**Background**

We make laboratory automation and sell it through dealers, whose technicians install and service it on site. Our customers' benches hold readers, washers and plate stores in a row. We need a six-axis collaborative arm on a bench-top rail, with a gripper that carries microplates between them. The control cabinet stands elsewhere and is not part of this job.

**Goals**

- Hold 5 kg at the tool face at full reach, without time limit.
- Reach 800 mm or more from shoulder axis to last axis. Each joint turns ±150° or more, at 120°/s or faster.
- Travel 680 mm or more along the bench, at 450 mm/s or faster.
- Repeat within ±0.05 mm at the tool face.
- Grip ANSI/SLAS microplates of up to 150 g by their long sides, with 3 mm free on each side when open. A plate must not fall when power fails.
- After an emergency stop, every axis holds without motor power, and a trapped person can be freed (ISO 10218-1).
- A technician can change a joint's electronics or holding device with hand tools, with the arm still on the bench.

**Constraints**

- 500 sets a year, at a build cost of about €14,000 each.
- Rail footprint: at most 1,350 mm long and 400 mm deep. Instruments compete for length, less for depth. The whole set weighs at most 80 kg.
- Bench inserts: M8, 500 mm apart, in two rows 176 mm apart.
- Tool face to ISO 9409-1-50-4-M6.
- 48 V supply for the arm, 200 W in usual work. There is no compressed air.
- Indoor laboratory with dust and splashes: the arm is sealed to IP54.
- We are a machining and assembly shop. No single tool may cost over €30,000, and our few skilled fitters must be able to test each joint before it goes into an arm.

**Design reasoning**

## What 5 kg at full stretch asks of each axis

The links are 408 and 376 mm, and the wrist offsets 102.5 and 94 mm. The last axis reaches 408 + 376 + 102.5 = 886 mm. With the wrist on its diagonal, the tool face reaches 784 + √(102.5² + 94²) = 923 mm.

I estimate 5.1 kg for a large joint and 1.6 kg for a wrist joint, to be weighed. The payload then gives 5 × 9.81 × 0.923 = 45 N m at the shoulder, and the arm itself about 70.

| Axis | Needs | Has, rated / peak |
|---|---|---|
| Rail | 56 kg × 5 m/s² = 280 N | 340 / 1,000 N |
| Base | 9 kg m² × 10 rad/s² = 90 N m | 137 / 330 N m |
| Shoulder | 115 N m, held | 137 / 330 N m |
| Elbow | 48 N m, held | 137 / 330 N m |
| Wrist 1 | 9 N m | 21 / 54 N m |
| Wrist 2 | 5 N m | 21 / 54 N m |
| Wrist 3 | 2 N m, gripper off centre | 21 / 54 N m |
| Jaws | 3 N a pad | 20 N thrust |

The rail's 56 kg is about 38 kg on the carriage plus 18 kg for the inertia of screw, pulleys and rotor.

## Choices that set the layout

| Question | Option | Result |
|---|---|---|
| Joint sizes | Large joint six times | Shoulder needs about 180 N m even at 800 mm reach: fails |
| | A third size for the elbow | Lighter, but a third set of casting and moulding tools |
| | **Three large, three small** | 115 of 137 N m |
| Rail screw, 20 mm | Lead 10 | 2,700 rpm at 450 mm/s. A screw just long enough for 680 mm allows about 2,550 |
| | **Lead 20** | 1,500 rpm at 500 mm/s |
| Rail motor | In line | Takes about 160 mm more bench length, so it fits only with 20 mm less travel |
| | **Folded back, 1:1 belt** | Uses depth that the cable conduit needs anyway |
| Jaw drive | Rack and pinion | Back-drives when power fails, so needs a brake |
| | **Right and left hand screw** | Locks itself |

The cost aim decides the first row: two joint sizes put 1,500 of each housing a year through one set of tools.

## One joint, built twice

Each joint has a frameless motor, a 100:1 strain wave gear, a crossed roller bearing, a brake, two encoders and its own drive board. At 150°/s the large motor turns at 2,500 rpm, and at 180°/s the small one at 3,000.

- **Bearing.** The base carries about 120 N m of tilt. Over a 75 mm roller circle that is 2 × 120 / 0.075 = 3.2 kN, against a static rating of 24.3 kN.
- **Output screws.** Eight M8 at 30 N m clamp with 160 kN. Friction carries 160 × 20 mm × 0.15 = 480 N m, above the 330 N m peak. The flange seats on a steel hub, and a picked shim sets the nip on the bearing ring.
- **Brakes.** 2.5 N m × 100 = 250 N m at the shoulder, against 115. The wrists hold 30 N m.
- **Encoders.** One count of 19 bits at 923 mm is 0.011 mm. At 17 bits it would be 0.044 mm, nearly the whole tolerance.
- **Seals.** The motor shaft's lip runs at 4.6 m/s, so it gets a hardened sleeve. The output's lip moves below 0.2 m/s and runs on the aluminium flange.

## Tubes, bend and ports

Links meet in round ports: 104 mm with sixteen radial M4, and 66 mm with twelve M2.5. A rubber band covers each ring of screws.

The upper tube is 90 × 3 mm. At its turned seats it is 89 over 84 mm, which gives 330 N m / 14.3 cm³ = 23 MPa. The forearm is 74 × 3 mm, with 2 mm of wall at its seats: 280 / 7.9 = 35 MPa. Tripled at the pin holes, that is 105 MPa, against a yield strength of 276.

At the forearm's root, twelve radial M2.5 would see over 400 MPa in shear at peak torque. Eight M5 on a 46 mm circle clamp it from inside instead, at 4 × 280 / (8 × 0.046) = 3.0 kN each.

## Rail and carriage

Two size 20 guides stand 86 mm apart. The arm's tilt puts about 0.8 kN on a block. The servo gives 1.27 × 2π / 0.020 × 0.85 = 339 N.

At 500 mm/s the carriage brings ½ × 56 × 0.5² = 7 J to two 6 J buffers. The limit sensors trip 4 mm before contact, which leaves 762 mm of travel.

Bolted down, the conduit tray would need two M5 fixings that the bench doesn't have. So two tongues of its own sheet reach into recesses under the base plate, and an M4 screw from above holds each. The tray hangs 0.3 mm clear of the bench, so that a thick sheet can't lift the base plate.

## Holding a plate

The Tr5 × 1 screw has a lead angle of 4°, below its friction angle of about 8°, so the plate stays held without power. The pads open to 94.5 mm over an 85.5 mm plate. I estimate 8.5 N at each pad. A 150 g plate at twice gravity needs 2.9 N with a friction of 0.5.

## Materials and processes

| Pieces | Material | Process and what it asks |
|---|---|---|
| Housings, foot, elbow bend | A356-T6 | Gravity cast, with sand cores in housings and bend; gear, stator and port seats bored. A pressure die with a slide for the port would pass the tool limit |
| Caps | PC-ABS | Moulded, 2.5° draft, walls of 2 and 2.5 mm |
| Bearing caps, spacers, flanges, front and brake plates | 6061-T6 | Turned and drilled |
| Output hubs | 42CrMo4 large, C45 small | Turned |
| Motor shafts; seal sleeves; cable tubes | C45; 100Cr6; 420 stainless | Turned; seal tracks hardened and ground |
| Arm tubes, collars, forearm ends | 6061-T6 | Turned, bonded and pinned |
| Rail body, side covers, gripper case | 6063-T6 | Extruded, drilled |
| Base plate, rail ends, slider, carriage, gripper bracket and covers | 6061-T6 | Milled |
| Top cover, conduit tray, shelf, flag | 304 stainless | Laser cut, bent where needed |
| Fingers | 5052 | Laser cut |
| Bands, gaskets, liners | NBR, foam, PA6 | Cut from tube, die-cut, sawn |

Motors, gears, bearings, brakes, encoders, seals, guides, ball screw, belt, sensors and connectors are bought.

## Wires through turning joints

The bus runs from board to board through hollow shafts of 17 and 9 mm bore. Oval grommets grip it on both sides of each joint, so the twist stays between them.

The gripper has its own 5 mm cable outside the arm, because the tool socket gives 0.5 A and the stepper takes 0.7. That cable slides through an eye at the wrist. It can be changed without opening the arm, but its plug is soldered on after the eye, and it can snag: its loops at shoulder, elbow and wrist still need a guard or a closer path.

Motor power and brake power are separate 48 V lines. Cutting the first and lowering the second closes every arm brake. A hold-to-run button feeds the brakes but no motor, to free a person.

## Building and servicing

The gear is meshed on the bench, with the wave generator entering last. The housing is warmed by 60 K, which opens its 110 mm seat by 0.14 mm, and the stack slides in. Each joint can be tested before the arm is built upward from the foot.

On the rail, the end housings and nut have 0.5 mm of float. They are tightened with the slider at each end, so that the screw lines up with the guides.

For service, three screws free a cap. Board, encoders and brake then come off in turn. The bus plug is wider than the board's hole, so its housing must first come off the wires with a contact extractor.

## Check against the brief

| Target | Verdict |
|---|---|
| 5 kg held at full reach | Met by calculation: 115 of 137 N m; masses to be weighed, and the motor's heat at standstill to be tested. For long holds the 250 N m brake can take over |
| Reach 800 mm | Met: 886 mm |
| ±150°, 120°/s | Met by each joint: ±175°, 150°/s or more. Software bars poses where gripper, links, rail or bench would meet; the outer cable's slack is to be tested at both ends |
| Travel 680 mm, 450 mm/s | Met: 762 mm, 500 mm/s |
| ±0.05 mm | To be tested |
| Plate grip, power failure | 4.5 mm free a side: met. Grip to be tested |
| Emergency stop, freeing | Brakes sized: 250 and 30 N m in the arm against 115 and 9, and 1.3 × 2π / 0.020 = 408 N on the rail; to be tested with the cabinet |
| Service on the bench | Drive board: met, with a contact extractor. Encoder reader and brake: missed. They share three screws, so taking off either frees the brake, and an arm that isn't propped can fall on the technician. Each set must include a prop. It has to hold the link beyond the opened joint: square to that link, up to 115 / 0.408 = 282 N at the elbow when the shoulder is open, and 48 / 0.376 = 128 N at wrist 1 when the elbow is. An upright prop under a steep link carries more: about (48 + 67 × 0.5) / 0.204 = 400 N with the upper arm at 60° and the forearm level. How it grips the arm in any pose that a dead joint leaves, and where it stands between the instruments, is still to be worked out; then it must be tried under the loaded arm before release |
| 1,350 × 400 mm | Met: 1,210 × 340 mm |
| 80 kg | 70 kg estimated; to be weighed |
| Bench inserts, tool face | Met: only the base plate is bolted to the bench, by six M8 at 500 × 176 mm, and it carries the conduit tray. The tool face has four M6 on a 50 mm circle, a 31.5 mm recess and a 6 mm dowel hole |
| 48 V, 200 W, no compressed air | 48 V met, no air used. Open brakes alone take 51 W; usual draw to be tested |
| IP54 | Arm: to be tested. Gripper: open at two 16.5 × 17 mm slots for the jaws' arms. They need wipers, unless the buyer, who is still to be asked, exempts the gripper |
| Joints tested before they go into an arm | Met: each is complete but for its cap |
| 500 a year, €30,000 a tool | Processes chosen for both; tools not costed, so each needs a quote before release |
| €14,000 | Not costed: parts and fitting hours are still to be summed. Two joint sizes, shared castings and extruded rail parts serve it |

The model doesn't have the prop yet.

These weak spots stay open:

- The joints have no hard stops, so software alone protects the wires from overtwisting. Each joint needs a stop just past ±175°, which has yet to be designed.
- The 18 A supply runs one large joint at rated torque and full speed, not all three. The controller's rule for sharing it out must be set.
- Picked shims and gear pilots with 0.01 mm of play cost skilled time. The hours for 3,000 joints a year have to be measured and set against the few fitters.

design.py (build123d, millimetres) builds the pieces and their assembly, and ends with product, the parts list, where each made piece names the folder of its shop programs. Its other words: bodies: what moves as one, the first standing still; joins: how the copies of a body hold; joints: a tree, each at 0 in the pose drawn; stops: copies that meet at the end of a range; couples: gears, screws, belts and cables; order: each copy with the way it comes from, and how far; show: about six seconds of the product at work; stands: false if it is held, hung or bolted down; mounted: what a wall, door or bench holds; yearly: how many are made in a year; spec: the ratings, loads, sizes and flows of such a product; drives: what moves each axis; tools: tool points with their payload; harnesses: wires and cables with their ends, holds and runs, cut to length. Part 1 of 4:

FILE: design.py
"""Six-axis collaborative arm, 5 kg, with a microplate gripper, on a laboratory rail."""
import math
from functools import cache
from types import SimpleNamespace as Sizes

from build123d import *


# ---- Axes and pose
FOOT_Z = 148  # the arm's mounting face over the bench
SHOULDER_HEIGHT, SHOULDER_OFFSET = 122, 140.5
UPPER_ARM, ELBOW_OFFSET, FOREARM = 408, 121.5, 376
WRIST_OFFSET, TOOL_OFFSET = 102.5, 94
YAW, LEAN, RISE = -13, 33, 35  # arm plane to rail, upper arm to upright, forearm to level
POSE = (YAW, -LEAN, 90 - RISE + LEAN, -RISE, 90, -YAW)  # the six joints, from the upright zero pose
JOINT_RANGE, GEAR_RATIO = 175, 100

# ---- Fits and screws
LEAD_IN, EDGE = 0.5, 0.3  # chamfers
SLIP, PORT_PLAY, BOND, PRESS, SEAT = 0.04, 0.08, 0.06, 0.03, 0.01  # on the diameter: pilot, spigot, glue line (on the radius in the tubes), reamed seat, bearing ring
PILOT, HUB_PRESS = 0.01, 0.02  # on the diameter: the H6 pilots that centre a strain wave gear; its cam on the shaft, the cable tube in its ring
NIP = Sizes(outer=0.1, ball=0.2)  # clamped bearing rings stand proud of their seats, by more than their widths vary
FLAT, DISC_FLAT, DISC_PLAY = 0.5, 1, 0.1  # depth of a driving flat; the flats on which a brake disc floats
PITCH = {2: 0.4, 2.5: 0.45, 3: 0.5, 4: 0.7, 5: 0.8, 6: 1, 8: 1.25}
CLEAR = {2.5: 2.9, 3: 3.4, 4: 4.5, 5: 5.5, 6: 6.6, 8: 9}
HEAD = {2: 3.8, 2.5: 4.5, 3: 5.5, 4: 7, 5: 8.5, 6: 10, 8: 13}  # ISO 4762
KEY = {2: 1.5, 2.5: 2, 3: 2.5, 4: 3, 5: 4, 6: 5, 8: 6}
COUNTERBORE = {2.5: 5, 3: 6, 4: 8, 5: 9, 6: 11, 8: 15}
COUNTERSINK = 2.24  # ISO 10642 head, in diameters
SUNK = 0.3  # a head lies this far under the face
RELIEF = 0.3  # a link's spigot seats on one face, and its other face stands this far off
DOWEL = Sizes(d=5, length=12, spare=0.5)  # on the carriage
DOWEL_SLOT = Sizes(travel=2, play=0.02)  # for a dowel that sets only the angle
SPRING_PIN = Sizes(d=3.5, wall=0.75, slot=0.6)  # ISO 8752

# ---- Joint modules: z is the joint's axis, output below; the side port points along +x at z = 0
RIM_SLANT, CAP_DRAFT = 14, 2.5
CAP_GATE = Sizes(w=4, h=3, lift=1.5)  # a flat for the gate, which keeps its vestige clear of the gasket
GASKET_T, GASKET_SQUEEZE, WASHER_SQUEEZE, WASHER_WAVES = 2, 0.6, 0.4, 4
PILLAR_ANGLES, PILLAR_M, PILLAR_AF, CAP_PILLAR = (60, 180, 300), 3, 5.5, 10
BRAKE_ANGLES, SIGNAL_ANGLE = (80, 200, 320), 240
GEAR_SCREWS, OUTPUT_SCREWS, SPACER_LIP = 8, 8, 1.5
LINER = Sizes(wall=0.5, play=0.1, proud=0.5)  # keeps the wires off the turning tube's edges
GROMMET = Sizes(lip=1.5, t=1, squeeze=0.4, arm=4.8, wrist=3.4, tool=2.4)  # they grip the bus on both sides of each joint; bores by bundle
SCREW_PLATE = Sizes(web=1.5, play=0.4)  # under the output screws' heads
LIP_ROOT = 0.4  # radius under the output hub's lip
RETAINER_ROOT = 1.5  # the cone that backs a bearing retainer's lip, and the chamfer that clears it on the front plate's hub
TIE_BRIDGE = Sizes(x=41, holes=8, d=3.2)  # in the large board, behind the port's plug
SLOTS, POLES = 18, 16
HUB_WALL, BRAKE_PILOT = 2, 1  # round a motor bearing; how deep the brake sits in its plate, and the encoder's housing in the brake
RING_SCREW = Sizes(m=2, length=3, angles=(135, 225), hub=3)  # the set screws of the encoder rings
O_RING = Sizes(cord=1.5, room=1.15, groove=2)
LARGE = Sizes(
    name="Large", d=118, wall=4, mouth=-60, end=-62, rim=47, top=77, cap_wall=2.5, cap_round=6, lug=(66, 5), blend=2,
    port_d=115, band_d=112, band_bore=111.2, neck=66, port=77, seam=-63.5,
    spigot_d=104, port_bore=100, port_n=16, port_m=4, port_screw=10,
    roller=(60, 90, 13), roller_z=-56, shim=0.3, out_seal=(68, 82, 5), recess=(54, -62),  # output bearing
    gear_d=110, gear_z=(-17, -3), gear_pcd=100, gear_m=5, gear_screw=70, teeth_d=81.3, spacer_bore=83, lip_bore=79, relief=1,  # circular spline
    cup_z=-40, boss=(26, 52, 6), out_pcd=40, out_m=8, out_screw=45, nut_t=12, screw_plate=5,  # flexspline
    bulkhead=(2, 33.5), channel=(46, 26, 5), lead_slot=(6, 10, 27),  # stator seat and wire ways
    stator=(63, 85), stack=(8, 26), winding=5, stator_stop=82, rotor_bore=51, drum=(12, 25),  # motor
    ball=(30, 42, 7), rear=(35, 44, 5), ball_z=(3, 27), ball_stop=39, shaft_seal=(35, 42, 4), washer=(40, 0.6, 2),  # motor bearings
    retainer=Sizes(d=62, t=4, lip=1.2, pcd=55, m=3, screw=8), stator_ring=87,
    shaft_bore=24, shoulders=(33, 38), cam_seat=28, brake_seat=34, ring_seat=(31, 50), shaft_end=53.5,
    clip=Sizes(t=1.5, groove=26.6, slot=1.6, edge=2.1, back=3.2, lug=(4, 4.7), hole=2, gap=4.2),  # DIN 471 28 x 1.5
    tube=(17, 20), tube_tip=19, tube_seal=(20, 27, 4), tube_ball=(20, 27, 4), grommet=(13, 9),
    plate_d=108, plate_top=37, brake=(85, 13), brake_pcd=77, brake_m=3, brake_screw=20,
    motor_ring=(38, 50), out_ring=35, ring_top=55.5, reader_top=57.5, reader_seat=52,  # encoders
    pillar_r=47.5, pillar=25, board_d=104, board_flats=(45, 44),
    bus=(*["+48V"] * 4, "CANH", "WRIST", *["GND"] * 4, "CANL", "RUN"), pegs=(-5.36, 5.36),  # the sockets' pins, pegs, bearing, reach and offset
    sockets=dict(tube=(180, 29, 0, -1), port=(0, 24, -20), motor=(0, 18, 24), brake=(SIGNAL_ANGLE, 36, 6), encoder=(SIGNAL_ANGLE, 36, -7)),
)
SMALL = Sizes(
    name="Small", d=76, wall=3.5, mouth=-43, end=-51, rim=30, top=60, cap_wall=2, cap_round=3, lug=None, blend=2,
    port_d=74, band_d=72, band_bore=71.5, neck=44, port=51, seam=-51.5,
    spigot_d=66, port_bore=62, port_n=12, port_m=2.5, port_screw=8,
    roller=(30, 55, 10), roller_z=-46.5, shim=0.3, out_seal=(38, 48, 4), recess=(32, -54),  # output bearing
    gear_d=70, gear_z=(-13.2, -5.7), gear_pcd=62, gear_m=3, gear_screw=50, teeth_d=50.8, spacer_bore=53, lip_bore=47, relief=0.5,  # circular spline
    cup_z=-34.5, boss=(16, 32, 4), out_pcd=24, out_m=4, out_screw=30, nut_t=7, screw_plate=SCREW_PLATE.web,  # flexspline
    bulkhead=(-2.5, 22), channel=(27.5, 16, 0.5), lead_slot=(4, 7, 16),  # stator seat and wire ways
    stator=(35, 50), stack=(5.5, 15.5), winding=4, stator_stop=48, rotor_bore=29, drum=(5, 16),  # motor
    ball=(17, 26, 5), rear=(25, 32, 4), ball_z=(-1.5, 17.5), ball_stop=23, shaft_seal=(20, 26, 3), washer=(28.8, 0.4, 1.4),  # motor bearings
    retainer=Sizes(d=44, t=3, lip=1, pcd=38, m=2.5, screw=6), stator_ring=52,
    shaft_bore=13, shoulders=(19.5, 27), cam_seat=16, brake_seat=24, ring_seat=(21, 35), shaft_end=38.5,
    clip=Sizes(t=1, groove=15.2, slot=1.1, edge=1.5, back=2.2, lug=(3.4, 3.7), hole=1.7, gap=3.3),  # DIN 471 16 x 1
    tube=(9, 12), tube_tip=11, tube_seal=(12, 18, 3), tube_ball=(12, 18, 4), grommet=(8, 6),
    plate_d=68, plate_top=25, brake=(48, 11), brake_pcd=41, brake_m=2.5, brake_screw=16,
    motor_ring=(26, 33), out_ring=25, ring_top=40, reader_top=41.5, reader_seat=36.5,  # encoders
    pillar_r=28.5, pillar=20, board_d=65, board_flats=(27, 28),
    bus=("+48V", "RUN", "CANH", "GND", "GND", "CANL"), pegs=(0,),  # the sockets' pins, pegs, bearing, reach and offset
    sockets=dict(tube=(150, 18.5, 0, -1), port=(0, 15, -13.5), motor=(0, 8, 14), brake=(SIGNAL_ANGLE, 21, 6), encoder=(SIGNAL_ANGLE, 21, -7)),
)
BOARD_T = 1.6

# ---- Links
FOOT = Sizes(d=172, t=18, edge=4, blend=5, draft=2, pcd=148, m=8, spot=3, socket_z=33, socket_m=16, socket_pitch=1.5, socket_face=56, socket_spot=22)
FOOT_DOWEL = Sizes(d=8, length=32)  # through the adapter plate, into the foot and the carriage plate
UPPER_TUBE = Sizes(d=90, wall=3, collar_end=96, collar_tip=93)
UPPER_SEAT = Sizes(d=89, floor=-9, pin_z=-4, pin=10)  # the tube's turned ends, bonded and pinned in the collars
FORE_TUBE = Sizes(d=74, wall=3, seat_d=70, seat=20, plug_bore=56, mouth=64)  # seat and plug
FORE_PIN = Sizes(d=4, length=8, z=13)  # ISO 8740, solid and driven in wet with the adhesive, so that it seals its hole
FORE_ROOT = Sizes(bore=32, pcd=46, n=8, m=5, screw=20, floor=2, flange=12, gap=0.2)  # bolted to a flange in the bend, through the forearm
BEND = Sizes(neck=68, wall=4.5, sections=5)
SLIDING_RING = Sizes(d=116, play=0.4, t=1)
TOOL_END = Sizes(ledge=-63, ledge_bore=48, bore=62, end=-88, socket_z=-71, socket_angle=20, socket_face=35.5, screw_z=-83.5)
FLANGE = Sizes(d=63, pcd=50, m=6, recess=31.5, recess_depth=6, dowel=6, collar_d=70, collar=2, t=16)  # ISO 9409-1-50-4-M6
TOOL_BOARD = Sizes(d=61, pcd=54, angles=(60, 160, 300), hole=13, bus=(130, 16.5, 0, -1), tool=(270, 11.5, 15, -1), relief=(8, 26.5, 3))
M8_SOCKET = Sizes(m=10, pitch=0.75, flange=13, face=3, tail=12, spot=14)
CABLE_D, TIE = 5, Sizes(w=3.6, t=1.2, head=6)
EYE = Sizes(bore=13, wall=2.5, w=6, pad=20, t=1, z=10)  # on the first wrist joint
UPPER_TIES, FORE_TIES = (140, 260), (105, 292)  # from the link's first axis

# ---- Gripper: origin on the tool face, fingers along +x
BRACKET = Sizes(back=-35, wall=(60, 68), t=6, gusset=(28, 28, 6), pilot=3)
TOOL_DOWEL = Sizes(length=12, proud=4)  # m6, driven into the flange's H7 hole
GRIPPER = Sizes(w=76, h=60, mid=24, corner=3, bevel=7, case=(80, 124), front=143, wall=3, screws=(64, 48), socket_x=133)
GRIP_BOARD = Sizes(w=56, h=42, holes=(48, 34), x=74, relief=3, supply=(6, -15), motor=(-8, -15))
STEPPER = Sizes(size=28, length=26, x=100, z=33, pilot=(22, 2), holes=23, screw=5, lead=1, reach=34)  # NEMA 11
MOUNT = Sizes(t=3, h=33, back=84, tip=-17, screw_y=-12, screws=14, pilot=22.3)
NUT_ARM = Sizes(y=21, t=6, h=14, fork=8.5, screws=7)
LEAD_NUT = Sizes(waist=8, d=13, collar=1, play=0.2)
TIE_MOUNT = Sizes(x=92, length=14, w=10, floor=2.5, bridge=1.3, slot=(4.2, 1.8))  # takes the cable's pull off the plug
HEAD_SLOT, WIRE_POCKET = Sizes(y=(18, 34.5), h=17, r=3.5), Sizes(w=13, z=(2, 46), depth=15)
MINI_GUIDE = Sizes(w=9, h=6.5, waist=7.4, pitch=20, m=3, hole=(3.5, 6, 3.5), top=10, gap=2, block=(28.9, 18.9, 20), holes=(10, 15), deep=3, z=14, y=17.5)
JAW = Sizes(t=7.5, inner=8, z=(3, 41), travel=(-2, 6), finger_screws=(10, 24))
FINGER = Sizes(t=6, post=(150, 164), top=30, arm=(-22, -8), shoulder=238, tip=(222, 256), bottom=-47, r=3, hole=(198, -16))
PAD = Sizes(length=30, h=8, t=3, squeeze=0.2)
MICROPLATE = Sizes(length=127.76, w=85.48, h=14.35, x=233, z=-54, pitch=9, well=6.9, flange=2.41, step=1.27)  # ANSI/SLAS 1 to 4

# ---- Rail: x = 0 is the carriage's middle
BASE = Sizes(x=(-545, 665), w=200, t=18, bench_y=88, bench_x=(-440, 60, 560), bench_m=8, body_m=6)
BODY = Sizes(x=(-485, 625), w=150, top=62, slot_z=36, floor=5, wall=9, trough=62, seat_z=44, web=4, screws=(260, 5))
SIDE_COVER = Sizes(top=102, flange=20, t=2.5, lip=6, screw_y=70, screw_x=(-380, -80, 220, 520))
TOP_COVER = Sizes(w=86, t=3, fold=14)
DRIVE = Sizes(x=(-535, -485), back=175, top=111, lid=3, floor=8, wall=10, r=12)
END_PLATE_T = 25
FLOAT = 0.5  # under both end housings and round the ball nut: each shifts on its screws to line the ball screw up with the guides
COVER_SEAT = Sizes(t=35, w=70, z=77, screws=56, sink=26, top_screws=42, top_x=7.5, screw_z=87.5)  # so long that the flag is still in the limit's beam with the buffers squeezed
BUFFER = Sizes(d=20, h=25, m=6, stud=10, pitch=24)  # two at each end take the carriage's 7 J within half their length
GUIDE = Sizes(w=20, h=17.5, waist=14.6, pitch=60, m=5, hole=(6, 9.5, 8.5), top=30, gap=4.6, block=(77.5, 50.5, 44), holes=(36, 32), deep=6, y=43, x=65, length=1070)
SLIDER = Sizes(length=220, w=130, t=12, ear=(44, 54), slot=6, ear_screws=(60, 4), striker=(15, 48))
BALL_SCREW = Sizes(d=20, lead=20, z=50, journal=(15, 43), thread=12, drive=(12, 22), tail=13)
BALL_NUT = Sizes(d=39, length=47, flange=(62, 46, 10), pcd=50, angles=(30, 150, 210, 330))
NUT_BLOCK = Sizes(t=20, w=60, bottom=25, screws=44)
SUPPORT = Sizes(size=52, t=15, pilot=(40, 17), pcd=50, sink=6, sleeve=21, spacer=10)  # fixed bearing unit FK15
TAIL_BEARING, TAIL_SEAT = (15, 32, 9), 15  # 6002
PULLEY = Sizes(teeth=24, d=37.05, groove=2.2, flange=(42, 1.5), face=11, hub=(27, 8))  # HTD 5M
BELT = Sizes(centres=135, slope=7, w=9, back=1.7)
SHAFT_KEY = Sizes(w={12: 4, 14: 5}, depth={12: 2.5, 14: 3}, length=16, end=3, room=0.3)  # DIN 6885 A, by shaft diameter
ACCESS_M = 8  # plugged holes in the belt housing's back, in line with the set screws
SERVO = Sizes(size=60, length=140, pilot=(50, 3), pcd=70, flange=8, shaft=(14, 30), slide=3, washer=(4.3, 9, 0.8))
EARTH = Sizes(m=5, at=(-400, 88), lug=0.8)
CARRIAGE = Sizes(z=112, t=20, w=180, r=0.5, notch=(40, 8), screws=(156, 140), notch_m=5)
FLAG = Sizes(t=3, bar=(60, 10), w=18, bottom=68, screws=48, z=118)
SENSOR = Sizes(x=(-320, 145, 460), w=10, z=(42, 62, 78), body=10, reach=23, slot=5, screw_z=(47, 54))
CONDUIT = Sizes(d=34, length=700, y=200, z=171, moving_x=-55, fixed_x=50)
TRAY = Sizes(x=(-480, 90), w=80, h=26, t=4, r=2, lift=0.3, tongue=(20, 22), tongue_r=5, tongue_x=(-420, 30), m=4, screw=12)  # its tongues, by width and reach under the base plate, hold it clear of the bench
CLAMP = Sizes(t=20, w=60, h=44, screws=48, sink=8)
SHELF = Sizes(t=4, x=(-162, 20), leg=-70, drop=115, relief=1, r=6, screw_x=(-60, 10), screw_z=122, clip=(-150, 112))

# ---- What follows from the sizes
BODY_LENGTH, BODY_MID = BODY.x[1] - BODY.x[0], sum(BODY.x) / 2
DATUM_Y = GUIDE.y + GUIDE.w / 2
SLIDER_Z = BODY.seat_z + GUIDE.top
ADAPTER_Z = CARRIAGE.z + CARRIAGE.t
STRIKER_TOP = COVER_SEAT.screw_z + BUFFER.d / 2
STROKE = [end + way * (COVER_SEAT.t + BUFFER.h + SLIDER.length / 2) for end, way in zip(BODY.x, (1, -1))]
SERVO_AT = (BELT.centres * math.cos(math.radians(BELT.slope)), BALL_SCREW.z + BELT.centres * math.sin(math.radians(BELT.slope)))
SCREW_X = BODY.x[0] + SUPPORT.spacer + SUPPORT.t  # the ball screw's shoulder
PULLEY_X = SCREW_X - BALL_SCREW.journal[1]
PULLEY_WIDTH = 2 * PULLEY.flange[1] + PULLEY.face
PULLEY_SET_Z = PULLEY_WIDTH + PULLEY.hub[1] / 2
SHELF_Z = CONDUIT.z - CLAMP.h / 2
BEND_Z = ELBOW_OFFSET + LARGE.seam  # the forearm's axis over the bend's face
BEND_PORT = BEND.neck + SMALL.port - SMALL.neck
EYE_R = SMALL.d / 2 + EYE.t + EDGE + EYE.bore / 2
GRIPPER_TOP = GRIPPER.mid + GRIPPER.h / 2
JAW_X = GRIPPER.front + MINI_GUIDE.top
JAW_OUTER = MICROPLATE.w / 2 - MICROPLATE.step + PAD.t - PAD.squeeze
UP, DOWN = (Align.CENTER, Align.CENTER, Align.MIN), (Align.CENTER, Align.CENTER, Align.MAX)
SIDES = (-1, 1)


def tan(angle):
    return math.tan(math.radians(angle))


def polar(r, angle):
    return r * math.cos(math.radians(angle)), r * math.sin(math.radians(angle))


def circle_of(pcd, count, start=0):
    return [polar(pcd / 2, start + k * 360 / count) for k in range(count)]


def grid_of(dx, dy, nx=2, ny=2, at=(0, 0)):
    return [(at[0] + (i - (nx - 1) / 2) * dx, at[1] + (j - (ny - 1) / 2) * dy) for j in range(ny) for i in range(nx)]


def at_height(z, spots):
    return [Pos(x, y, z) for x, y in spots]


def from_below(z, spots):
    return [Pos(x, y, z) * Rot(180, 0, 0) for x, y in spots]


def radial(d, z, count, start):
    """Places round a cylinder, each with its z pointing outward."""
    return [Rot(0, 0, start + k * 360 / count) * Pos(d / 2, 0, z) * Rot(0, 90, 0) for k in range(count)]


# ---- Hole patterns that two pieces share
ALONG_X = Location(Plane.YZ)  # a plate that stands across x: its x, y, z are y, z, x
FOOT_BOLTS = circle_of(FOOT.pcd, 4, 45)
TOOL_BOLTS = circle_of(FLANGE.pcd, 4, 45)
BODY_SCREWS = grid_of(BODY.screws[0], 2 * GUIDE.y, BODY.screws[1], at=(BODY_MID, 0))
BENCH_BOLTS = [(x, side * BASE.bench_y) for side in SIDES for x in BASE.bench_x]
TRAY_SCREWS = [(x, BASE.bench_y) for x in TRAY.tongue_x]
GUIDE_SCREWS = grid_of(GUIDE.pitch, 2 * GUIDE.y, GUIDE.length // GUIDE.pitch + 1, at=(BODY_MID, 0))
SIDE_SCREWS = [(x, side * SIDE_COVER.screw_y) for side in SIDES for x in SIDE_COVER.screw_x]
END_SCREWS = [(side * y, z) for side in SIDES for y, z in ((GUIDE.y, BASE.t + 14), (SIDE_COVER.screw_y, BODY.top - 8))]
BLOCKS = grid_of(2 * GUIDE.x, 2 * GUIDE.y)
BLOCK_SCREWS = [spot for block in BLOCKS for spot in grid_of(*GUIDE.holes, at=block)]
EAR_SCREWS = grid_of(SLIDER.ear_screws[0], sum(SLIDER.ear), SLIDER.ear_screws[1])
NUT_BLOCK_SCREWS = grid_of(0, NUT_BLOCK.screws, 1)
NUT_SCREWS = [polar(BALL_NUT.pcd / 2, angle) for angle in BALL_NUT.angles]
ADAPTER_SCREWS = grid_of(*CARRIAGE.screws)
FOOT_DOWELS = circle_of(FOOT.pcd, 2)
FOOT_DOWEL_PROUD = (FOOT_DOWEL.length - FOOT_Z + ADAPTER_Z) / 2
EAR_DOWELS = [(side * SLIDER.ear_screws[0], side * sum(SLIDER.ear) / 2) for side in SIDES]
BUFFERS = grid_of(BUFFER.pitch, 0, 2, 1, at=(0, COVER_SEAT.screw_z))
ROOT_SCREWS = circle_of(FORE_ROOT.pcd, FORE_ROOT.n, 180 / FORE_ROOT.n)
SUPPORT_HOLES = circle_of(SUPPORT.pcd, 4, 45)
SUPPORT_SCREWS = [(y, BALL_SCREW.z + z) for y, z in SUPPORT_HOLES]
SERVO_SCREWS = [(SERVO_AT[0] + y, SERVO_AT[1] + z) for y, z in circle_of(SERVO.pcd, 4, 45)]
SEAT_SCREWS = grid_of(COVER_SEAT.screws, 0, 2, 1, at=(0, COVER_SEAT.screw_z))
COVER_SCREWS = grid_of(BODY_LENGTH - 2 * COVER_SEAT.top_x, COVER_SEAT.top_screws, at=(BODY_MID, 0))
DRIVE_SIZE = (DRIVE.back + BODY.w / 2, DRIVE.top - BASE.t - FLOAT)
DRIVE_MID = ((DRIVE.back - BODY.w / 2) / 2, DRIVE.top - DRIVE_SIZE[1] / 2)
LID_SCREWS = grid_of((DRIVE_SIZE[0] - DRIVE.wall) / 2 - 2, DRIVE_SIZE[1] - DRIVE.wall, 3, at=DRIVE_MID)
CASE_SCREWS = grid_of(*GRIPPER.screws, at=(0, GRIPPER.mid))
GRIP_BOARD_SCREWS = grid_of(*GRIP_BOARD.holes, at=(0, GRIPPER.mid))
MINI_RAIL_SCREWS = grid_of(MINI_GUIDE.pitch, 0, 4, 1, at=(0, MINI_GUIDE.z))
MOUNT_SCREWS = grid_of(0, MOUNT.screws, 1, at=(MOUNT.screw_y, STEPPER.z))
JAW_BLOCK_SCREWS = grid_of(*MINI_GUIDE.holes, at=(MINI_GUIDE.y, MINI_GUIDE.z))
JAW_ARM_SCREWS = grid_of(0, NUT_ARM.screws, 1, at=(NUT_ARM.y + NUT_ARM.t / 2, STEPPER.z))
TOOL_BOARD_SCREWS = [polar(TOOL_BOARD.pcd / 2, angle) for angle in TOOL_BOARD.angles]


def gear_screws(m):
    """In every second hole of the circular spline."""
    return circle_of(m.gear_pcd, GEAR_SCREWS, 180 / GEAR_SCREWS)


def output_screws(m):
    return circle_of(m.out_pcd, OUTPUT_SCREWS)


def pillars(m):
    return [polar(m.pillar_r, angle) for angle in PILLAR_ANGLES]


def brake_screws(m):
    return [polar(m.brake_pcd / 2, angle) for angle in BRAKE_ANGLES]


def retainer_screws(m):
    return circle_of(m.retainer.pcd, 3)


def ring_screws(m, ring, reach=RING_SCREW.length):
    """On the motor's or the output's encoder ring, so far out from its seat."""
    seat, z = (m.ring_seat[0], (m.ring_seat[1] + m.shaft_end) / 2) if ring == "motor" else (m.tube_tip, m.ring_top + RING_SCREW.hub / 2 - 0.3)
    return [spot for angle in RING_SCREW.angles for spot in radial(seat + 2 * reach, z, 1, angle)]


def port_screws(m):
    """Round a port whose face lies on z = 0 and looks along +z."""
    return radial(m.band_d, (m.neck - m.port) / 2, m.port_n, 180 / m.port_n)


def side_port(m):
    return Pos(m.port, 0, 0) * Rot(0, 90, 0)


# ---- Features
def chamfered(corners):
    """(diameter, z) or (diameter, z, chamfer) corners as a closed line of (radius, z)."""
    spots, line = [Vector(c[0] / 2, c[1]) for c in corners], []
    for k, corner in enumerate(corners):
        ways = [(other - spots[k]).normalized() for other in (spots[k - 1], spots[(k + 1) % len(spots)])]
        line += [spots[k] + way * corner[2] for way in ways] if len(corner) > 2 else [spots[k]]
    return [(p.X, p.Y) for p in line]


def half_section(corners):
    with BuildSketch(Plane.XZ) as half:
        Polygon(*chamfered(corners), align=None)
    return half.sketch


def ring_section(bore, d, z0, z1, edge=None):
    return [(*corner, edge) if edge else corner for corner in ((bore, z0), (d, z0), (d, z1), (bore, z1))]


def drill(places, d, depth):
    with Locations(*places):
        Cylinder(d / 2, depth, align=DOWN, mode=Mode.SUBTRACT)


def tap(places, m, depth):
    """Blind threads, with the tap drill's hole four pitches deeper."""
    drill(places, m, depth)
    drill(places, m - PITCH[m], depth + 4 * PITCH[m])


def ream(places, d, depth):
    """Blind dowel holes, with the drill's hole 2 deeper."""
    drill(places, d, depth)
    drill(places, round(d - 0.2, 1), depth + 2)


def dowel_slot(datum, place, d, depth):
    """It points at the dowel or pilot that locates the piece, and so sets only the angle."""
    with BuildSketch(Plane(place.position, x_dir=datum.position - place.position, z_dir=Plane(place).z_dir)) as outline:
        SlotCenterToCenter(DOWEL_SLOT.travel, d + DOWEL_SLOT.play)
    extrude(outline.sketch, amount=-depth, mode=Mode.SUBTRACT)


def hole_and_slot(places, d, depth):
    """For a pair of dowels."""
    ream(places[:1], d, depth)
    dowel_slot(*places, d, depth)


def break_edges(plate):
    """Round the outlines of both its faces."""
    faces = plate.faces().sort_by(Axis.Z)
    chamfer(faces[0].outer_wire().edges() + faces[-1].outer_wire().edges(), EDGE)


def counterbore(places, m, depth, sink=None):
    drill(places, CLEAR[m], depth)
    drill(places, COUNTERBORE[m], sink or m + SUNK)


def countersink(places, m, depth):
    with Locations(*[place * Pos(0, 0, 1) for place in places]):
        Cone(m / 2, COUNTERSINK * m / 2 + 1, (COUNTERSINK - 1) * m / 2 + 1, rotation=(0, 0, 30), align=DOWN, mode=Mode.SUBTRACT)
    drill(places, CLEAR[m], depth)


def two_flats(d, z0, z1, depth, mode):
    """Cut from a shaft, or left standing in its hub's bore."""
    with Locations(*at_height(z0, grid_of(0, d, 1))):
        Box(0.45 * d, 2 * depth, z1 - z0, align=UP, mode=mode)


def turned(corners):
    with BuildPart() as piece:
        revolve(half_section(corners), Axis.Z)
    return piece.part


# ---- Housings, caps and links
def rim_plane(m, lift=0):
    return (Plane.XY.offset(m.rim).rotated((0, -RIM_SLANT, 0))).offset(lift)


def housing_skin(m, mouth, port, lift=0):
    """Barrel and side port, blended, under the slanted rim."""
    with BuildPart() as skin:
        with Locations((0, 0, mouth)):
            Cylinder(m.d / 2, m.top - mouth, rotation=(0, 0, 180), align=UP)
        with Locations(Rot(0, 90, 0)):
            Cylinder(m.port_d / 2, port, align=UP)
        fillet([e for e in skin.edges() if e.geom_type not in (GeomType.CIRCLE, GeomType.LINE)], m.blend)
        split(bisect_by=rim_plane(m, lift), keep=Keep.BOTTOM)
    return skin.part


def housing_bores(m):
    """Gear seat, O-ring step, stator seat and the brake plate's pilot, all from the output end."""
    step, floor = m.stator_ring + 2 * O_RING.cord, m.bulkhead[0] + O_RING.room
    return [(0, m.mouth), (m.gear_d + 2 * LEAD_IN, m.mouth), (m.gear_d, m.mouth + 3 * LEAD_IN), (m.gear_d, m.bulkhead[0]), (step, m.bulkhead[0]), (step, floor),
            (m.stator[1] + BOND, floor, EDGE), (m.stator[1] + BOND, m.stack[1]), (m.stator_stop, m.stack[1]),
            (m.stator_stop, m.bulkhead[1]), (0, m.bulkhead[1])]


def housing_room(m, floor, port):
    """What the sand core leaves: the inside of the port, the room under the cap and the wire channel between them."""
    x, width, z = m.channel
    with BuildPart() as room:
        with Locations(Rot(0, 90, 0)):
            Cylinder(m.port_bore / 2, port, align=UP)
        with Locations((0, 0, floor)):
            Cylinder(m.d / 2, m.d, rotation=(0, 0, 180), align=DOWN, mode=Mode.SUBTRACT)
            Cylinder(m.d / 2 - m.wall, m.top - floor, rotation=(0, 0, 180), align=UP)
        with Locations((x, 0, z)):
            Box(m.d / 2 + 1 - x, width, floor - z + 1, align=(Align.MIN, Align.CENTER, Align.MIN))
    return room.part


def add_port(m, place, screws=True):
    """The band's seat, bored for a spigot, with its ring of countersunk holes."""
    depth = m.port - m.neck
    collar = turned([(m.spigot_d, -depth), (m.band_d, -depth), (m.band_d, 0), (m.spigot_d, 0, LEAD_IN)])
    add(place * collar)
    if screws:
        countersink([place * spot for spot in port_screws(m)], m.port_m, (m.band_d - m.spigot_d) / 2 + 1)


def housing(m):
    skin, room = housing_skin(m, m.mouth, m.neck), housing_room(m, m.bulkhead[1], m.neck)
    y, width, floor = m.lead_slot
    with BuildPart() as shell:
        add(skin)
        add(room, mode=Mode.SUBTRACT)
        revolve(half_section(housing_bores(m)), Axis.Z, mode=Mode.SUBTRACT)
        add_port(m, side_port(m))
        with BuildSketch(Plane.XY.offset(floor)):  # way out for the motor's leads
            with Locations((m.channel[0] - width / 2, y)):
                SlotCenterToCenter(width, width)
        extrude(amount=m.bulkhead[1] - floor, mode=Mode.SUBTRACT)
        tap(from_below(m.bulkhead[0], gear_screws(m)), m.gear_m, 3 * m.gear_m - 1)
        tap(at_height(m.bulkhead[1], pillars(m)), PILLAR_M, 8)
    return shell.part


def cap_dome(m, inset=0):
    """The cap's outside, or with the wall as inset its inside, before the rim is cut."""
    low = m.rim - m.d / 2 * tan(RIM_SLANT)
    radius = m.d / 2 - inset
    with BuildPart() as dome:
        with Locations((0, 0, low)):
            Cone(radius, radius - (m.top - inset - low) * tan(CAP_DRAFT), m.top - inset - low, align=UP)
        fillet(dome.edges().sort_by(Axis.Z)[-1], m.cap_round - inset)
    return dome.part


def board_z(m):
    return m.plate_top + m.pillar


def cap(m):
    outside, inside = cap_dome(m), cap_dome(m, m.cap_wall)
    foot = board_z(m) + BOARD_T + CAP_PILLAR
    rim = rim_plane(m, GASKET_T - GASKET_SQUEEZE)
    with BuildPart() as lid:
        add(outside)
        with Locations((-m.d / 2, 0, rim.origin.Z - m.d / 2 * tan(RIM_SLANT))):
            Box(m.cap_wall / 2, CAP_GATE.w, CAP_GATE.h, align=(Align.MIN, Align.CENTER, Align.MIN))
        if m.lug:  # to lift the cap by
            with BuildSketch(Plane.XY.offset(m.rim)):
                Rectangle(m.lug[0] + 1, m.lug[1] + 1, align=(Align.MIN, Align.CENTER))
            extrude(amount=m.lug[0] * tan(RIM_SLANT) + m.cap_wall, taper=CAP_DRAFT)
        add(inside, mode=Mode.SUBTRACT)
        split(bisect_by=rim, keep=Keep.TOP)
        with Locations(*at_height(foot, pillars(m))):  # bosses that stand on the pillars
            Cone(PILLAR_M + 0.2, PILLAR_M + 0.6, m.top - foot - 1, align=UP)
        fillet([edge for edge in lid.edges().filter_by(GeomType.CIRCLE) if edge.radius < 2 * PILLAR_M and abs(edge.arc_center.Z - m.top + m.cap_wall) < 0.01], 0.3 * m.cap_wall)
        countersink(at_height(m.top, pillars(m)), PILLAR_M, m.top - foot)
    return lid.part


def gasket(m):
    stretch = 1 / math.cos(math.radians(RIM_SLANT))
    with BuildPart() as seal:
        with BuildSketch():
            Ellipse(m.d / 2 * stretch, m.d / 2)
            Ellipse((m.d / 2 - m.wall) * stretch, m.d / 2 - m.wall, mode=Mode.SUBTRACT)
        extrude(amount=GASKET_T)
    return seal.part


def band(m):
    """It grips its seat between the shoulders, and seals a port's seam and screws."""
    return turned(ring_section(m.band_bore, m.port_d, m.neck - m.port, 0))


def make_sliding_ring():
    return turned(ring_section(LARGE.spigot_d + SLIDING_RING.play, SLIDING_RING.d, 0, SLIDING_RING.t))


FOOT_PORT = Pos(0, 0, SHOULDER_HEIGHT + LARGE.seam)
FOOT_NECK = SHOULDER_HEIGHT + LARGE.seam + LARGE.neck - LARGE.port
FOOT_SOCKET = Pos(0, FOOT.socket_face, FOOT.socket_z) * Rot(-90, 0, 0)


def foot_body(bottom, top):
    """The drafted casting between two heights."""
    lean = tan(FOOT.draft)
    wall = lambda z: LARGE.d / 2 + (FOOT_NECK - z) * lean
    bore = lambda z: LARGE.port_bore / 2 + (FOOT_NECK - z) * lean
    rim = lambda z: FOOT.d / 2 - z * lean
    with BuildPart() as body:
        with BuildSketch(Plane.XZ) as half:
            Polygon((bore(bottom), bottom), (rim(bottom), bottom), (rim(FOOT.t), FOOT.t), (wall(FOOT.t), FOOT.t), (wall(top), top), (bore(top), top), align=None)
            fillet(half.vertices().group_by(Axis.Y)[1].sort_by(Axis.X)[-1], FOOT.edge)
            fillet(half.vertices().filter_by_position(Axis.Y, FOOT.t - 0.1, FOOT.t + 0.1).sort_by(Axis.X)[0], FOOT.blend)
        revolve(axis=Axis.Z)
    return body.part


def make_foot():
    body = foot_body(0, FOOT_NECK)
    with BuildPart() as foot:
        add(body)
        add_port(LARGE, FOOT_PORT)
        counterbore(at_height(FOOT.t, FOOT_BOLTS), FOOT.m, FOOT.t, FOOT.spot)
        hole_and_slot(from_below(0, FOOT_DOWELS), FOOT_DOWEL.d, FOOT_DOWEL_PROUD + DOWEL.spare)
        drill([FOOT_SOCKET * Pos(0, 0, 10)], FOOT.socket_spot, 10)  # the cable's socket
        drill([FOOT_SOCKET], FOOT.socket_m, 12)
    return foot.part


def spigot_screws(m):
    """Round a spigot that stands in a port, in that port's frame."""
    return radial(m.spigot_d, (m.neck - m.port) / 2, m.port_n, 180 / m.port_n)


def collar_section():
    m, t = LARGE, UPPER_TUBE
    bore, tip, nose = t.d - 2 * t.wall, t.collar_end - m.port, m.neck - m.port + RELIEF  # it seats on its shoulder
    return [(bore, nose, LEAD_IN), (m.spigot_d - PORT_PLAY, nose, LEAD_IN), (m.spigot_d - PORT_PLAY, 0), (m.port_d - 1, 0),
            (m.port_d - 1, 1), (t.collar_tip, tip), (UPPER_SEAT.d + 2 * BOND, tip, LEAD_IN), (UPPER_SEAT.d + 2 * BOND, UPPER_SEAT.floor), (bore, UPPER_SEAT.floor)]


UPPER_LENGTH = UPPER_ARM - 2 * LARGE.port  # between the ports
COLLAR_PINS = radial(LARGE.spigot_d - 2 * SUNK, UPPER_SEAT.pin_z, 2, 0)


def make_collar():
    with BuildPart() as collar:
        revolve(half_section(collar_section()), Axis.Z)
        drill(spigot_screws(LARGE), LARGE.port_m, 12)
        drill([pin * Pos(0, 0, 1) for pin in COLLAR_PINS], SPRING_PIN.d, UPPER_SEAT.pin)
    return collar.part


def upper_tube_section():
    t, seat, floor = UPPER_TUBE, UPPER_SEAT.d, UPPER_SEAT.floor
    half = [(t.d - 2 * t.wall, floor, EDGE), (seat, floor, LEAD_IN), (seat, t.collar_end - LARGE.port), (t.d, t.collar_end - LARGE.port + LEAD_IN)]
    return [*half, *[(d, UPPER_LENGTH - z, *edge) for d, z, *edge in half[::-1]]]


def at_both_ends(length, spots):
    return [end * spot * Pos(0, 0, 1) for end in (Pos(0, 0, 0), Pos(0, 0, length) * Rot(180, 0, 0)) for spot in spots]


def make_upper_tube():
    with BuildPart() as tube:
        revolve(half_section(upper_tube_section()), Axis.Z)
        drill(at_both_ends(UPPER_LENGTH, COLLAR_PINS), SPRING_PIN.d, 2 * UPPER_SEAT.pin)
    return tube.part


BEND_INLET = Rot(180, 0, 0)
BEND_OUTLET = Pos(BEND_PORT, 0, BEND_Z) * Rot(0, 90, 0)
BEND_FLANGE = BEND_OUTLET * Pos(0, 0, SMALL.neck - SMALL.port)


def bend_body(inlet_d, outlet_d, belly=0):
    """Round sections that turn through a right angle between two quarter ellipses."""
    low = LARGE.port - LARGE.neck
    with BuildPart() as body:
        for k in range(BEND.sections):
            turn = math.pi / 2 * k / (BEND.sections - 1)
            throat, back = (Vector(BEND.neck - (BEND.neck - side * inlet_d / 2) * math.cos(turn), 0,
                                   low + (BEND_Z - side * outlet_d / 2 - low) * math.sin(turn)) for side in (1, -1))
            across = throat - back
            with BuildSketch(Plane((throat + back) / 2, x_dir=across, z_dir=across.cross(Vector(0, 1, 0)))):
                Circle(across.length / 2 + belly * math.sin(2 * turn))
        loft()
    return body.part


def bend_room():
    """What the sand core leaves: it narrows to the bore of the flange that carries the forearm."""
    sweep = bend_body(LARGE.port_bore, SMALL.port_bore, (LARGE.port_d - LARGE.port_bore) / 2 - BEND.wall - 1)
    with BuildPart() as room:
        add(sweep)
        split(bisect_by=Plane.YZ.offset(BEND.neck - FORE_ROOT.flange), keep=Keep.BOTTOM)
        fillet(room.faces().sort_by(Axis.X)[-1].edges(), 2)
        with Locations(BEND_FLANGE):
            Cylinder(FORE_ROOT.bore / 2, FORE_ROOT.flange + 1, align=DOWN)
    return room.part


def make_elbow_bend():
    outside, room = bend_body(LARGE.port_d, SMALL.port_d), bend_room()
    with BuildPart() as bend:
        add(outside)
        add(room, mode=Mode.SUBTRACT)
        add_port(LARGE, BEND_INLET)
        add_port(SMALL, BEND_OUTLET, screws=False)
        drill([BEND_FLANGE * spot for spot in at_height(0, ROOT_SCREWS)], FORE_ROOT.m, FORE_ROOT.flange)
    return bend.part


FORE_LENGTH = FOREARM - BEND_PORT - SMALL.port  # between the ports
FORE_PINS = radial(FORE_TUBE.d, FORE_PIN.z, 1, 180)


def forearm_tube_section():
    t, length, start = FORE_TUBE, FORE_LENGTH, FORE_ROOT.gap
    bore = t.d - 2 * t.wall
    return [(t.seat_d, start, EDGE), (t.d, start, EDGE), (t.d, length, EDGE), (t.seat_d, length, EDGE),
            (t.seat_d, length - t.seat), (bore, length - t.seat), (bore, t.seat), (t.seat_d, t.seat)]


def make_forearm_tube():
    with BuildPart() as tube:
        revolve(half_section(forearm_tube_section()), Axis.Z)
        drill(at_both_ends(FORE_LENGTH, FORE_PINS), FORE_PIN.d, FORE_PIN.length)
    return tube.part


def forearm_plug(nose, shoulder):
    """The outside that the forearm's root and end share, from the spigot's nose to the mouth inside the tube."""
    t, spigot = FORE_TUBE, SMALL.spigot_d - PORT_PLAY
    return [(spigot, nose, LEAD_IN), (spigot, shoulder), (t.seat_d - 2 * BOND, shoulder), (t.seat_d - 2 * BOND, t.seat, LEAD_IN), (t.mouth, t.seat, LEAD_IN)]


def forearm_end_section():
    """It seats on its shoulder."""
    t, nose = FORE_TUBE, SMALL.neck - SMALL.port + RELIEF
    return [(t.plug_bore, nose, LEAD_IN), *forearm_plug(nose, 0), (t.mouth, 6), (t.plug_bore, 2)]


def make_forearm_end():
    with BuildPart() as end:
        revolve(half_section(forearm_end_section()), Axis.Z)
        drill(spigot_screws(SMALL), SMALL.port_m, 7)
        drill(FORE_PINS, FORE_PIN.d, FORE_PIN.length)
    return end.part


def forearm_root_section():
    """It seats on its nose, which the screws clamp to the bend's flange."""
    r, nose = FORE_ROOT, SMALL.neck - SMALL.port
    return [(r.bore, nose, LEAD_IN), *forearm_plug(nose, RELIEF), (FORE_TUBE.mouth, r.floor), (r.bore, r.floor, 1)]


def make_forearm_root():
    with BuildPart() as root:
        revolve(half_section(forearm_root_section()), Axis.Z)
        with Locations(*ROOT_SCREWS):
            Hole(CLEAR[FORE_ROOT.m] / 2)
        drill(FORE_PINS, FORE_PIN.d, FORE_PIN.length)
    return root.part


def spring_pin(length):
    p = SPRING_PIN
    with BuildPart() as pin:
        revolve(half_section(ring_section(p.d - 2 * p.wall, p.d, -length, 0, 0.2)), Axis.Z)
        Box(p.d, p.slot, length, align=(Align.MAX, Align.CENTER, Align.MAX), mode=Mode.SUBTRACT)
    return pin.part


def grooved_pin():
    p = FORE_PIN
    return turned([(0, -p.length), (p.d, -p.length, LEAD_IN), (p.d, 0, EDGE), (0, 0)])


TOOL_PORT = Pos(0, 0, SMALL.seam)
TOOL_SOCKET = Pos(TOOL_END.socket_face, 0, TOOL_END.socket_z) * Rot(0, 90, 0)
PIN_RELIEF = polar(TOOL_BOARD.relief[1], -TOOL_BOARD.bus[0])
FLANGE_SCREW_START = 45  # from the socket


def tool_housing_section():
    m, t = SMALL, TOOL_END
    floor = m.seam + m.neck - m.port
    return [(t.bore, t.end, LEAD_IN), (m.port_d, t.end, 1), (m.port_d, floor), (m.band_d, floor), (m.band_d, m.seam), (m.spigot_d, m.seam, LEAD_IN),
            (m.spigot_d, floor), (t.ledge_bore, floor, EDGE), (t.ledge_bore, t.ledge, EDGE), (t.bore, t.ledge)]


def make_tool_housing():
    with BuildPart() as shell:
        revolve(half_section(tool_housing_section()), Axis.Z)
        countersink([TOOL_PORT * spot for spot in port_screws(SMALL)], SMALL.port_m, 4)
        countersink(radial(SMALL.port_d, TOOL_END.screw_z, 4, FLANGE_SCREW_START), 3, 7)
        drill(from_below(TOOL_END.ledge, TOOL_BOARD_SCREWS), 2.5, 5)
        drill(from_below(TOOL_END.ledge, [PIN_RELIEF]), TOOL_BOARD.relief[0], TOOL_BOARD.relief[2])  # for the board's pins
        drill([TOOL_SOCKET * Pos(0, 0, 3)], M8_SOCKET.spot, 3)
        drill([TOOL_SOCKET], M8_SOCKET.m, 6)
    return shell.part


FLANGE_SCREWS = radial(TOOL_END.bore, TOOL_END.screw_z + TOOL_OFFSET, 4, FLANGE_SCREW_START + TOOL_END.socket_angle)


def tool_flange_section():
    f, proud = FLANGE, TOOL_OFFSET + TOOL_END.end
    return [(f.recess, 0, LEAD_IN), (f.d, 0, LEAD_IN), (f.d, proud - f.collar), (f.collar_d, proud - f.collar, LEAD_IN), (f.collar_d, proud),
            (TOOL_END.bore - SLIP, proud), (TOOL_END.bore - SLIP, f.t, LEAD_IN), (0, f.t), (0, f.recess_depth), (f.recess, f.recess_depth)]


def make_tool_flange():
    with BuildPart() as flange:
        revolve(half_section(tool_flange_section()), Axis.Z)
        tap(from_below(0, TOOL_BOLTS), FLANGE.m, 10)
        drill(from_below(0, [(FLANGE.pcd / 2, 0)]), FLANGE.dowel, 8)
        drill(from_below(0, [(FLANGE.pcd / 2, 0)]), FLANGE.dowel - 0.2, 10)
        tap(FLANGE_SCREWS, 3, 7)
    return flange.part


def make_cable_eye():
    """The gripper's cable slides through it, and so can't drop off the wrist; its adhesive pad follows the housing."""
    e, r = EYE, SMALL.d / 2
    with BuildPart() as eye:
        with BuildSketch():
            Circle(r + e.t)
            Rectangle(SMALL.d, e.pad, align=(Align.MIN, Align.CENTER), mode=Mode.INTERSECT)
        extrude(amount=e.pad / 2, both=True)
        with BuildSketch(Plane.XZ):
            with Locations((EYE_R + (e.bore + e.wall) / 2, 0)):
                SlotOverall(e.w, e.wall, rotation=90)
        revolve(axis=Axis((EYE_R, 0, 0), (0, 0, 1)))
        Hole(r)
    return eye.part


def cable_tie(d, second_head=False):
    """A strap drawn round a tube and the cable that lies on it at +x."""
    with BuildPart() as tie:
        with BuildSketch():
            for grow, mode in ((TIE.t, Mode.ADD), (0, Mode.SUBTRACT)):
                touch = math.degrees(math.acos((d - CABLE_D) / (d + CABLE_D)))
                (x0, y0), (x1, y1) = polar(d / 2 + grow, touch), polar(CABLE_D / 2 + grow, touch)
                centre = (d + CABLE_D) / 2
                with BuildLine():
                    ThreePointArc((x0, y0), (-d / 2 - grow, 0), (x0, -y0))
                    Line((x0, -y0), (centre + x1, -y1))
                    ThreePointArc((centre + x1, -y1), (centre + CABLE_D / 2 + grow, 0), (centre + x1, y1))
                    Line((centre + x1, y1), (x0, y0))
                make_face(mode=mode)
        extrude(amount=TIE.w / 2, both=True)
        with Locations((-d / 2 - TIE.t / 2, 0, 0)):
            Box(TIE.head - 1, TIE.head, TIE.head, align=(Align.MAX, Align.CENTER, Align.CENTER))
        if second_head:  # of the short tie round the cable
            with Locations((d / 2 + CABLE_D + TIE.t / 2, 0, 0)):
                Box(TIE.head - 1, TIE.head - 1, TIE.head - 1, align=(Align.MIN, Align.CENTER, Align.CENTER))
    return tie.part


# ---- Turned pieces inside a joint
def bearing_cap_section(m):
    inner = m.roller_z + m.roller[2] - NIP.outer  # short of the spacer, so that it clamps the outer ring
    shoulder = m.mouth - 0.2
    return [(m.out_seal[1], m.end, LEAD_IN), (m.d, m.end, LEAD_IN), (m.d, shoulder, EDGE), (m.gear_d - PILOT, shoulder), (m.gear_d - PILOT, inner, LEAD_IN),
            (m.roller[1], inner, LEAD_IN), (m.roller[1], m.roller_z), (m.out_seal[1], m.roller_z)]


def cap_groove(m):
    """Diameter, from and to."""
    return m.gear_d - 2 * O_RING.room, m.roller_z + m.roller[2] / 2, m.roller_z + m.roller[2] / 2 + O_RING.groove


def bearing_cap(m):
    with BuildPart() as ring:
        revolve(half_section(bearing_cap_section(m)), Axis.Z)
        root, *walls = cap_groove(m)
        revolve(half_section(ring_section(root, m.d, *walls)), Axis.Z, mode=Mode.SUBTRACT)
        counterbore(from_below(m.end, gear_screws(m)), m.gear_m, m.cup_z - m.end)
    return ring.part


def spacer_section(m):
    d, foot = m.gear_d - 0.2, m.roller_z + m.roller[2]
    return [(m.lip_bore, foot, EDGE), (d, foot, LEAD_IN), (d, m.gear_z[0], LEAD_IN), (m.spacer_bore, m.gear_z[0], LEAD_IN),
            (m.spacer_bore, foot + SPACER_LIP), (m.lip_bore, foot + SPACER_LIP)]


def gear_spacer(m):
    with BuildPart() as ring:
        revolve(half_section(spacer_section(m)), Axis.Z)
        with Locations(*gear_screws(m)):
            Hole(CLEAR[m.gear_m] / 2)
    return ring.part


def output_flange_section(m):
    """The flange seats on its hub, so that the shim, and not the screws' pull, sets the nip on the bearing's ring."""
    tip, middle = m.seam + m.neck - m.port, m.roller_z + m.roller[2] / 2
    back, shoulder = m.end - 0.5, m.roller_z - m.shim
    return [(m.recess[0], tip, 1), (m.spigot_d - PORT_PLAY, tip, LEAD_IN), (m.spigot_d - PORT_PLAY, back, EDGE), (m.out_seal[0], back), (m.out_seal[0], shoulder, LEAD_IN),
            (m.roller[0] - PILOT, shoulder), (m.roller[0] - PILOT, middle, LEAD_IN), (m.tube[1], middle, EDGE), (m.tube[1], m.recess[1], EDGE), m.recess]

def output_flange(m):
    with BuildPart() as flange:
        revolve(half_section(output_flange_section(m)), Axis.Z)
        with Locations(*output_screws(m)):
            Hole(CLEAR[m.out_m] / 2)
        tap([Pos(0, 0, m.seam) * spot for spot in spigot_screws(m)], m.port_m, m.port_screw - 2)
    return flange.part


def bearing_shim(m):
    """Picked for the inner ring's measured width, so that the ring is nipped by 0.01 to 0.02 (a wrist's by 0.005 to 0.015) when flange and hub meet."""
    return turned(ring_section(m.roller[0] + 2 * LIP_ROOT, m.out_seal[0], m.roller_z - m.shim, m.roller_z))


def screw_plate_section(m):
    d, face, heads = m.recess[0] - SCREW_PLATE.play, m.recess[1], m.recess[1] - m.screw_plate
    if m.screw_plate == SCREW_PLATE.web:
        return ring_section(m.grommet[1], d, heads, face)
    web = face - SCREW_PLATE.web
    return [(m.tube[1], heads, LEAD_IN), (d, heads, EDGE), (d, face, LEAD_IN), (m.grommet[1] - 1, face), (m.grommet[1] - 1, web), (m.tube[1], web)]


def screw_plate(m):
    """It spreads the screws' heads over the aluminium flange, and carries the grommet."""
    with BuildPart() as plate:
        revolve(half_section(screw_plate_section(m)), Axis.Z)
        with BuildSketch(Plane.XY.offset(m.recess[1])):
            SlotOverall(*m.grommet)
            with Locations(*output_screws(m)):
                Circle(CLEAR[m.out_m] / 2)
        extrude(amount=-m.screw_plate, mode=Mode.SUBTRACT)
    return plate.part


def hub_section(m):
    middle, shoulder = m.roller_z + m.roller[2] / 2, m.roller_z + m.roller[2]
    return [(m.boss[0], middle, EDGE), (m.roller[0] + SEAT, middle, LEAD_IN), (m.roller[0] + SEAT, shoulder), (m.out_seal[0], shoulder),
            (m.out_seal[0], m.cup_z - 0.5), (max(m.boss[1], m.roller[0]), m.cup_z), (m.boss[0], m.cup_z, LEAD_IN)]


def output_hub(m):
    with BuildPart() as hub:
        revolve(half_section(hub_section(m)), Axis.Z)
        fillet(hub.edges().filter_by(GeomType.CIRCLE).sort_by_distance((m.roller[0] / 2, 0, m.roller_z + m.roller[2]))[0], LIP_ROOT)
        drill(at_height(m.cup_z, output_screws(m)), CLEAR[m.out_m], m.roller[2])  # the bearing's ring backs the wall beside them
    return hub.part


def nut_ring_section(m):
    seat, tip, d = m.cup_z + m.boss[2], m.cup_z - 5, m.out_pcd + 2 * m.out_m
    return [(m.tube[0], tip, 1.5), (m.boss[0] - PILOT, tip, LEAD_IN), (m.boss[0] - PILOT, seat), (d, seat, LEAD_IN),
            (d, seat + m.nut_t, LEAD_IN), (m.tube[1] - HUB_PRESS, seat + m.nut_t, LEAD_IN), (m.tube[1] - HUB_PRESS, m.cup_z), (m.tube[0], m.cup_z)]


def nut_ring(m):
    with BuildPart() as ring:
        revolve(half_section(nut_ring_section(m)), Axis.Z)
        drill(at_height(m.cup_z + m.boss[2] + m.nut_t, output_screws(m)), m.out_m, m.nut_t)
    return ring.part


def tube_shoulder(m):
    return m.shaft_end + 0.5


def tube_end(m):
    return m.ring_top + RING_SCREW.hub


def tube_seal_z(m):
    """Its back; it closes the shaft's bore over the tube's bearing."""
    return m.shaft_end - LEAD_IN


def tube_ball_z(m):
    return tube_seal_z(m) - m.tube_seal[2] - m.tube_ball[2]


def brake_z(m):
    return m.plate_top - BRAKE_PILOT


def cable_tube_section(m):
    bore, d = m.tube
    return [(bore, m.cup_z, EDGE), (d, m.cup_z, EDGE), (d, tube_shoulder(m), 0.15), (m.tube_tip, tube_shoulder(m)), (m.tube_tip, tube_end(m), EDGE), (bore, tube_end(m), EDGE)]


def liner_section(m):
    d = m.tube[0] - LINER.play
    return ring_section(d - 2 * LINER.wall, d, m.recess[1] + BOARD_T, tube_end(m) + LINER.proud)


def front_plate_section(m):
    face, relief, top, hub = m.gear_z[1], m.gear_z[1] + m.relief, m.ball_z[0] + m.ball[2] - NIP.ball, m.ball[1] + 2 * HUB_WALL
    return [(m.spacer_bore, face), (m.gear_d - PILOT, face, LEAD_IN), (m.gear_d - PILOT, m.bulkhead[0], LEAD_IN), (hub, m.bulkhead[0]), (hub, top, RETAINER_ROOT),
            (m.ball[1], top, EDGE), (m.ball[1], m.ball_z[0]), (m.ball_stop, m.ball_z[0]), (m.ball_stop, relief + m.shaft_seal[2]),
            (m.shaft_seal[1], relief + m.shaft_seal[2]), (m.shaft_seal[1], relief, LEAD_IN), (m.spacer_bore, relief)]


def front_plate(m):
    with BuildPart() as plate:
        revolve(half_section(front_plate_section(m)), Axis.Z)
        with Locations(*gear_screws(m)):
            Hole(CLEAR[m.gear_m] / 2)
        countersink(from_below(m.gear_z[1] + m.relief, retainer_screws(m)), m.retainer.m, m.retainer.screw)
    return plate.part


def retainer_section(m):
    """It clamps the front bearing's outer ring, which so takes the cam's thrust both ways."""
    r, bore, foot, top = m.retainer, m.ball[1] + 2 * HUB_WALL + 0.2, m.bulkhead[0] + NIP.ball, m.ball_z[0] + m.ball[2]
    return [(bore, foot, EDGE), (r.d, foot, EDGE), (r.d, foot + r.t, EDGE), (bore + 3, foot + r.t), (bore + 3, top + r.lip, EDGE),
            (m.ball_stop, top + r.lip), (m.ball_stop, top), (bore, top, RETAINER_ROOT)]


def bearing_retainer(m):
    with BuildPart() as ring:
        revolve(half_section(retainer_section(m)), Axis.Z)
        with Locations(*retainer_screws(m)):
            Hole(m.retainer.m / 2)
    return ring.part


def sleeve_section(m):
    """The shaft seal's hard track; it stands between the cam and the front bearing's inner ring."""
    bore, d, foot, top = m.ball[0], m.shaft_seal[0], m.gear_z[1] - 0.5, m.ball_z[0]
    return [(bore, foot), (d, foot, LEAD_IN), (d, top, LEAD_IN), (bore, top, EDGE)]


def hub_seats(m):
    """Diameter, from, to and depth of the flats: for the wave generator, and for the brake disc."""
    return (m.cam_seat + HUB_PRESS, m.gear_z[0] - m.clip.slot - m.clip.edge, m.gear_z[1] - 0.5 + NIP.ball, FLAT), (m.brake_seat, brake_z(m) + 1, m.ring_seat[1], DISC_FLAT)


def shaft_section(m):
    (cam, tip, collar, _), (hub, foot, top, _) = hub_seats(m)
    journal, rear, drum, front = m.ball[0] + SEAT, m.rear[0] + SEAT, m.rotor_bore - BOND, m.ball_z[0] + m.ball[2]
    seat, floor = m.tube_ball[1] - SEAT, tube_ball_z(m)
    return [(m.shaft_bore, tip), (cam, tip, EDGE), (cam, collar), (journal, collar, 0.2), (journal, front),
            (m.shoulders[0], front), (m.shoulders[0], m.drum[0]), (drum, m.drum[0], LEAD_IN), (drum, m.drum[1], LEAD_IN), (m.shoulders[1], m.drum[1]),
            (m.shoulders[1], m.ball_z[1]), (rear, m.ball_z[1]), (rear, foot, 0.2), (hub, foot), (hub, top), m.ring_seat, (m.ring_seat[0], m.shaft_end, EDGE),
            (seat, m.shaft_end, EDGE), (seat, floor), (m.tube_ball[1] - 2, floor), (m.tube_ball[1] - 2, floor - 1), (m.shaft_bore, floor - 1)]


def clip_groove(m):
    """Diameter, from and to, after DIN 471."""
    return m.clip.groove, m.gear_z[0] - m.clip.slot, m.gear_z[0]


def motor_shaft(m):
    with BuildPart() as shaft:
        revolve(half_section(shaft_section(m)), Axis.Z)
        root, *walls = clip_groove(m)
        revolve(half_section(ring_section(root, m.d, *walls)), Axis.Z, mode=Mode.SUBTRACT)
        for seat in hub_seats(m):
            two_flats(*seat, Mode.SUBTRACT)
    return shaft.part


def brake_plate_section(m):
    pilot, seat, hub, recess = m.bulkhead[1] - 1.5, m.ball_z[1] + m.rear[2] + m.washer[2], m.rear[1] + 2 * HUB_WALL, m.brake[0] + SLIP
    return [(m.rear[1], m.ball_z[1], EDGE), (hub, m.ball_z[1], LEAD_IN), (hub, pilot), (m.stator_stop - PILOT, pilot, EDGE), (m.stator_stop - PILOT, m.bulkhead[1]),
            (m.plate_d, m.bulkhead[1], EDGE), (m.plate_d, m.plate_top, EDGE), (recess, m.plate_top, EDGE), (recess, brake_z(m)),
            (m.washer[0], brake_z(m)), (m.washer[0], seat), (m.rear[1], seat)]


def brake_plate(m):
    with BuildPart() as plate:
        revolve(half_section(brake_plate_section(m)), Axis.Z)
        with Locations((m.board_flats[0], 0, m.plate_top)):  # the wires pass this flat
            Box(m.d, m.d, m.d, align=(Align.MIN, Align.CENTER, Align.CENTER), mode=Mode.SUBTRACT)
        with Locations(*pillars(m)):
            Hole(CLEAR[PILLAR_M] / 2)
        with Locations(*brake_screws(m)):
            Hole(m.brake_m / 2)
    return plate.part


def peg_holes(pegs, bearing, reach, aside, facing=1):
    """Under a Micro-Fit socket."""
    with Locations(*[Rot(0, 0, bearing) * Pos(reach - facing * 4.64, aside + peg) for peg in pegs]):
        Circle(1.5, mode=Mode.SUBTRACT)


def drive_board(m):
    with BuildPart() as board:
        with BuildSketch():
            Circle(m.board_d / 2)
            SlotOverall(*m.grommet, mode=Mode.SUBTRACT)
            for flat, angle in zip(m.board_flats, (0, SIGNAL_ANGLE)):
                with Locations(Rot(0, 0, angle) * Pos(flat, 0)):
                    Rectangle(m.d, m.d, align=(Align.MIN, Align.CENTER), mode=Mode.SUBTRACT)
            with Locations(*pillars(m)):
                Circle(1.6, mode=Mode.SUBTRACT)
            for name in ("tube", "port", "motor")[:2 if m is LARGE else 3]:
                peg_holes(m.pegs, *m.sockets[name])
            if m is LARGE:
                with Locations(*grid_of(0, TIE_BRIDGE.holes, 1, at=(TIE_BRIDGE.x, m.sockets["port"][2]))):
                    Circle(TIE_BRIDGE.d / 2, mode=Mode.SUBTRACT)
        extrude(amount=BOARD_T)
    return board.part


def make_tool_board():
    with BuildPart() as board:
        with BuildSketch():
            Circle(TOOL_BOARD.d / 2)
            Circle(TOOL_BOARD.hole / 2, mode=Mode.SUBTRACT)
            with Locations(*[(x, -y) for x, y in TOOL_BOARD_SCREWS]):  # it hangs parts down
                Circle(1.35, mode=Mode.SUBTRACT)
            peg_holes(SMALL.pegs, *TOOL_BOARD.bus)
        extrude(amount=BOARD_T)
    return board.part


# ---- Bought parts of a joint
def circular_spline(m):
    with BuildPart() as ring:
        revolve(half_section(ring_section(m.teeth_d + 0.2, m.gear_d - PILOT, *m.gear_z, LEAD_IN)), Axis.Z)  # 202 teeth
        with PolarLocations(m.gear_pcd / 2, 2 * GEAR_SCREWS):
            Hole(CLEAR[m.gear_m] / 2)
    return ring.part
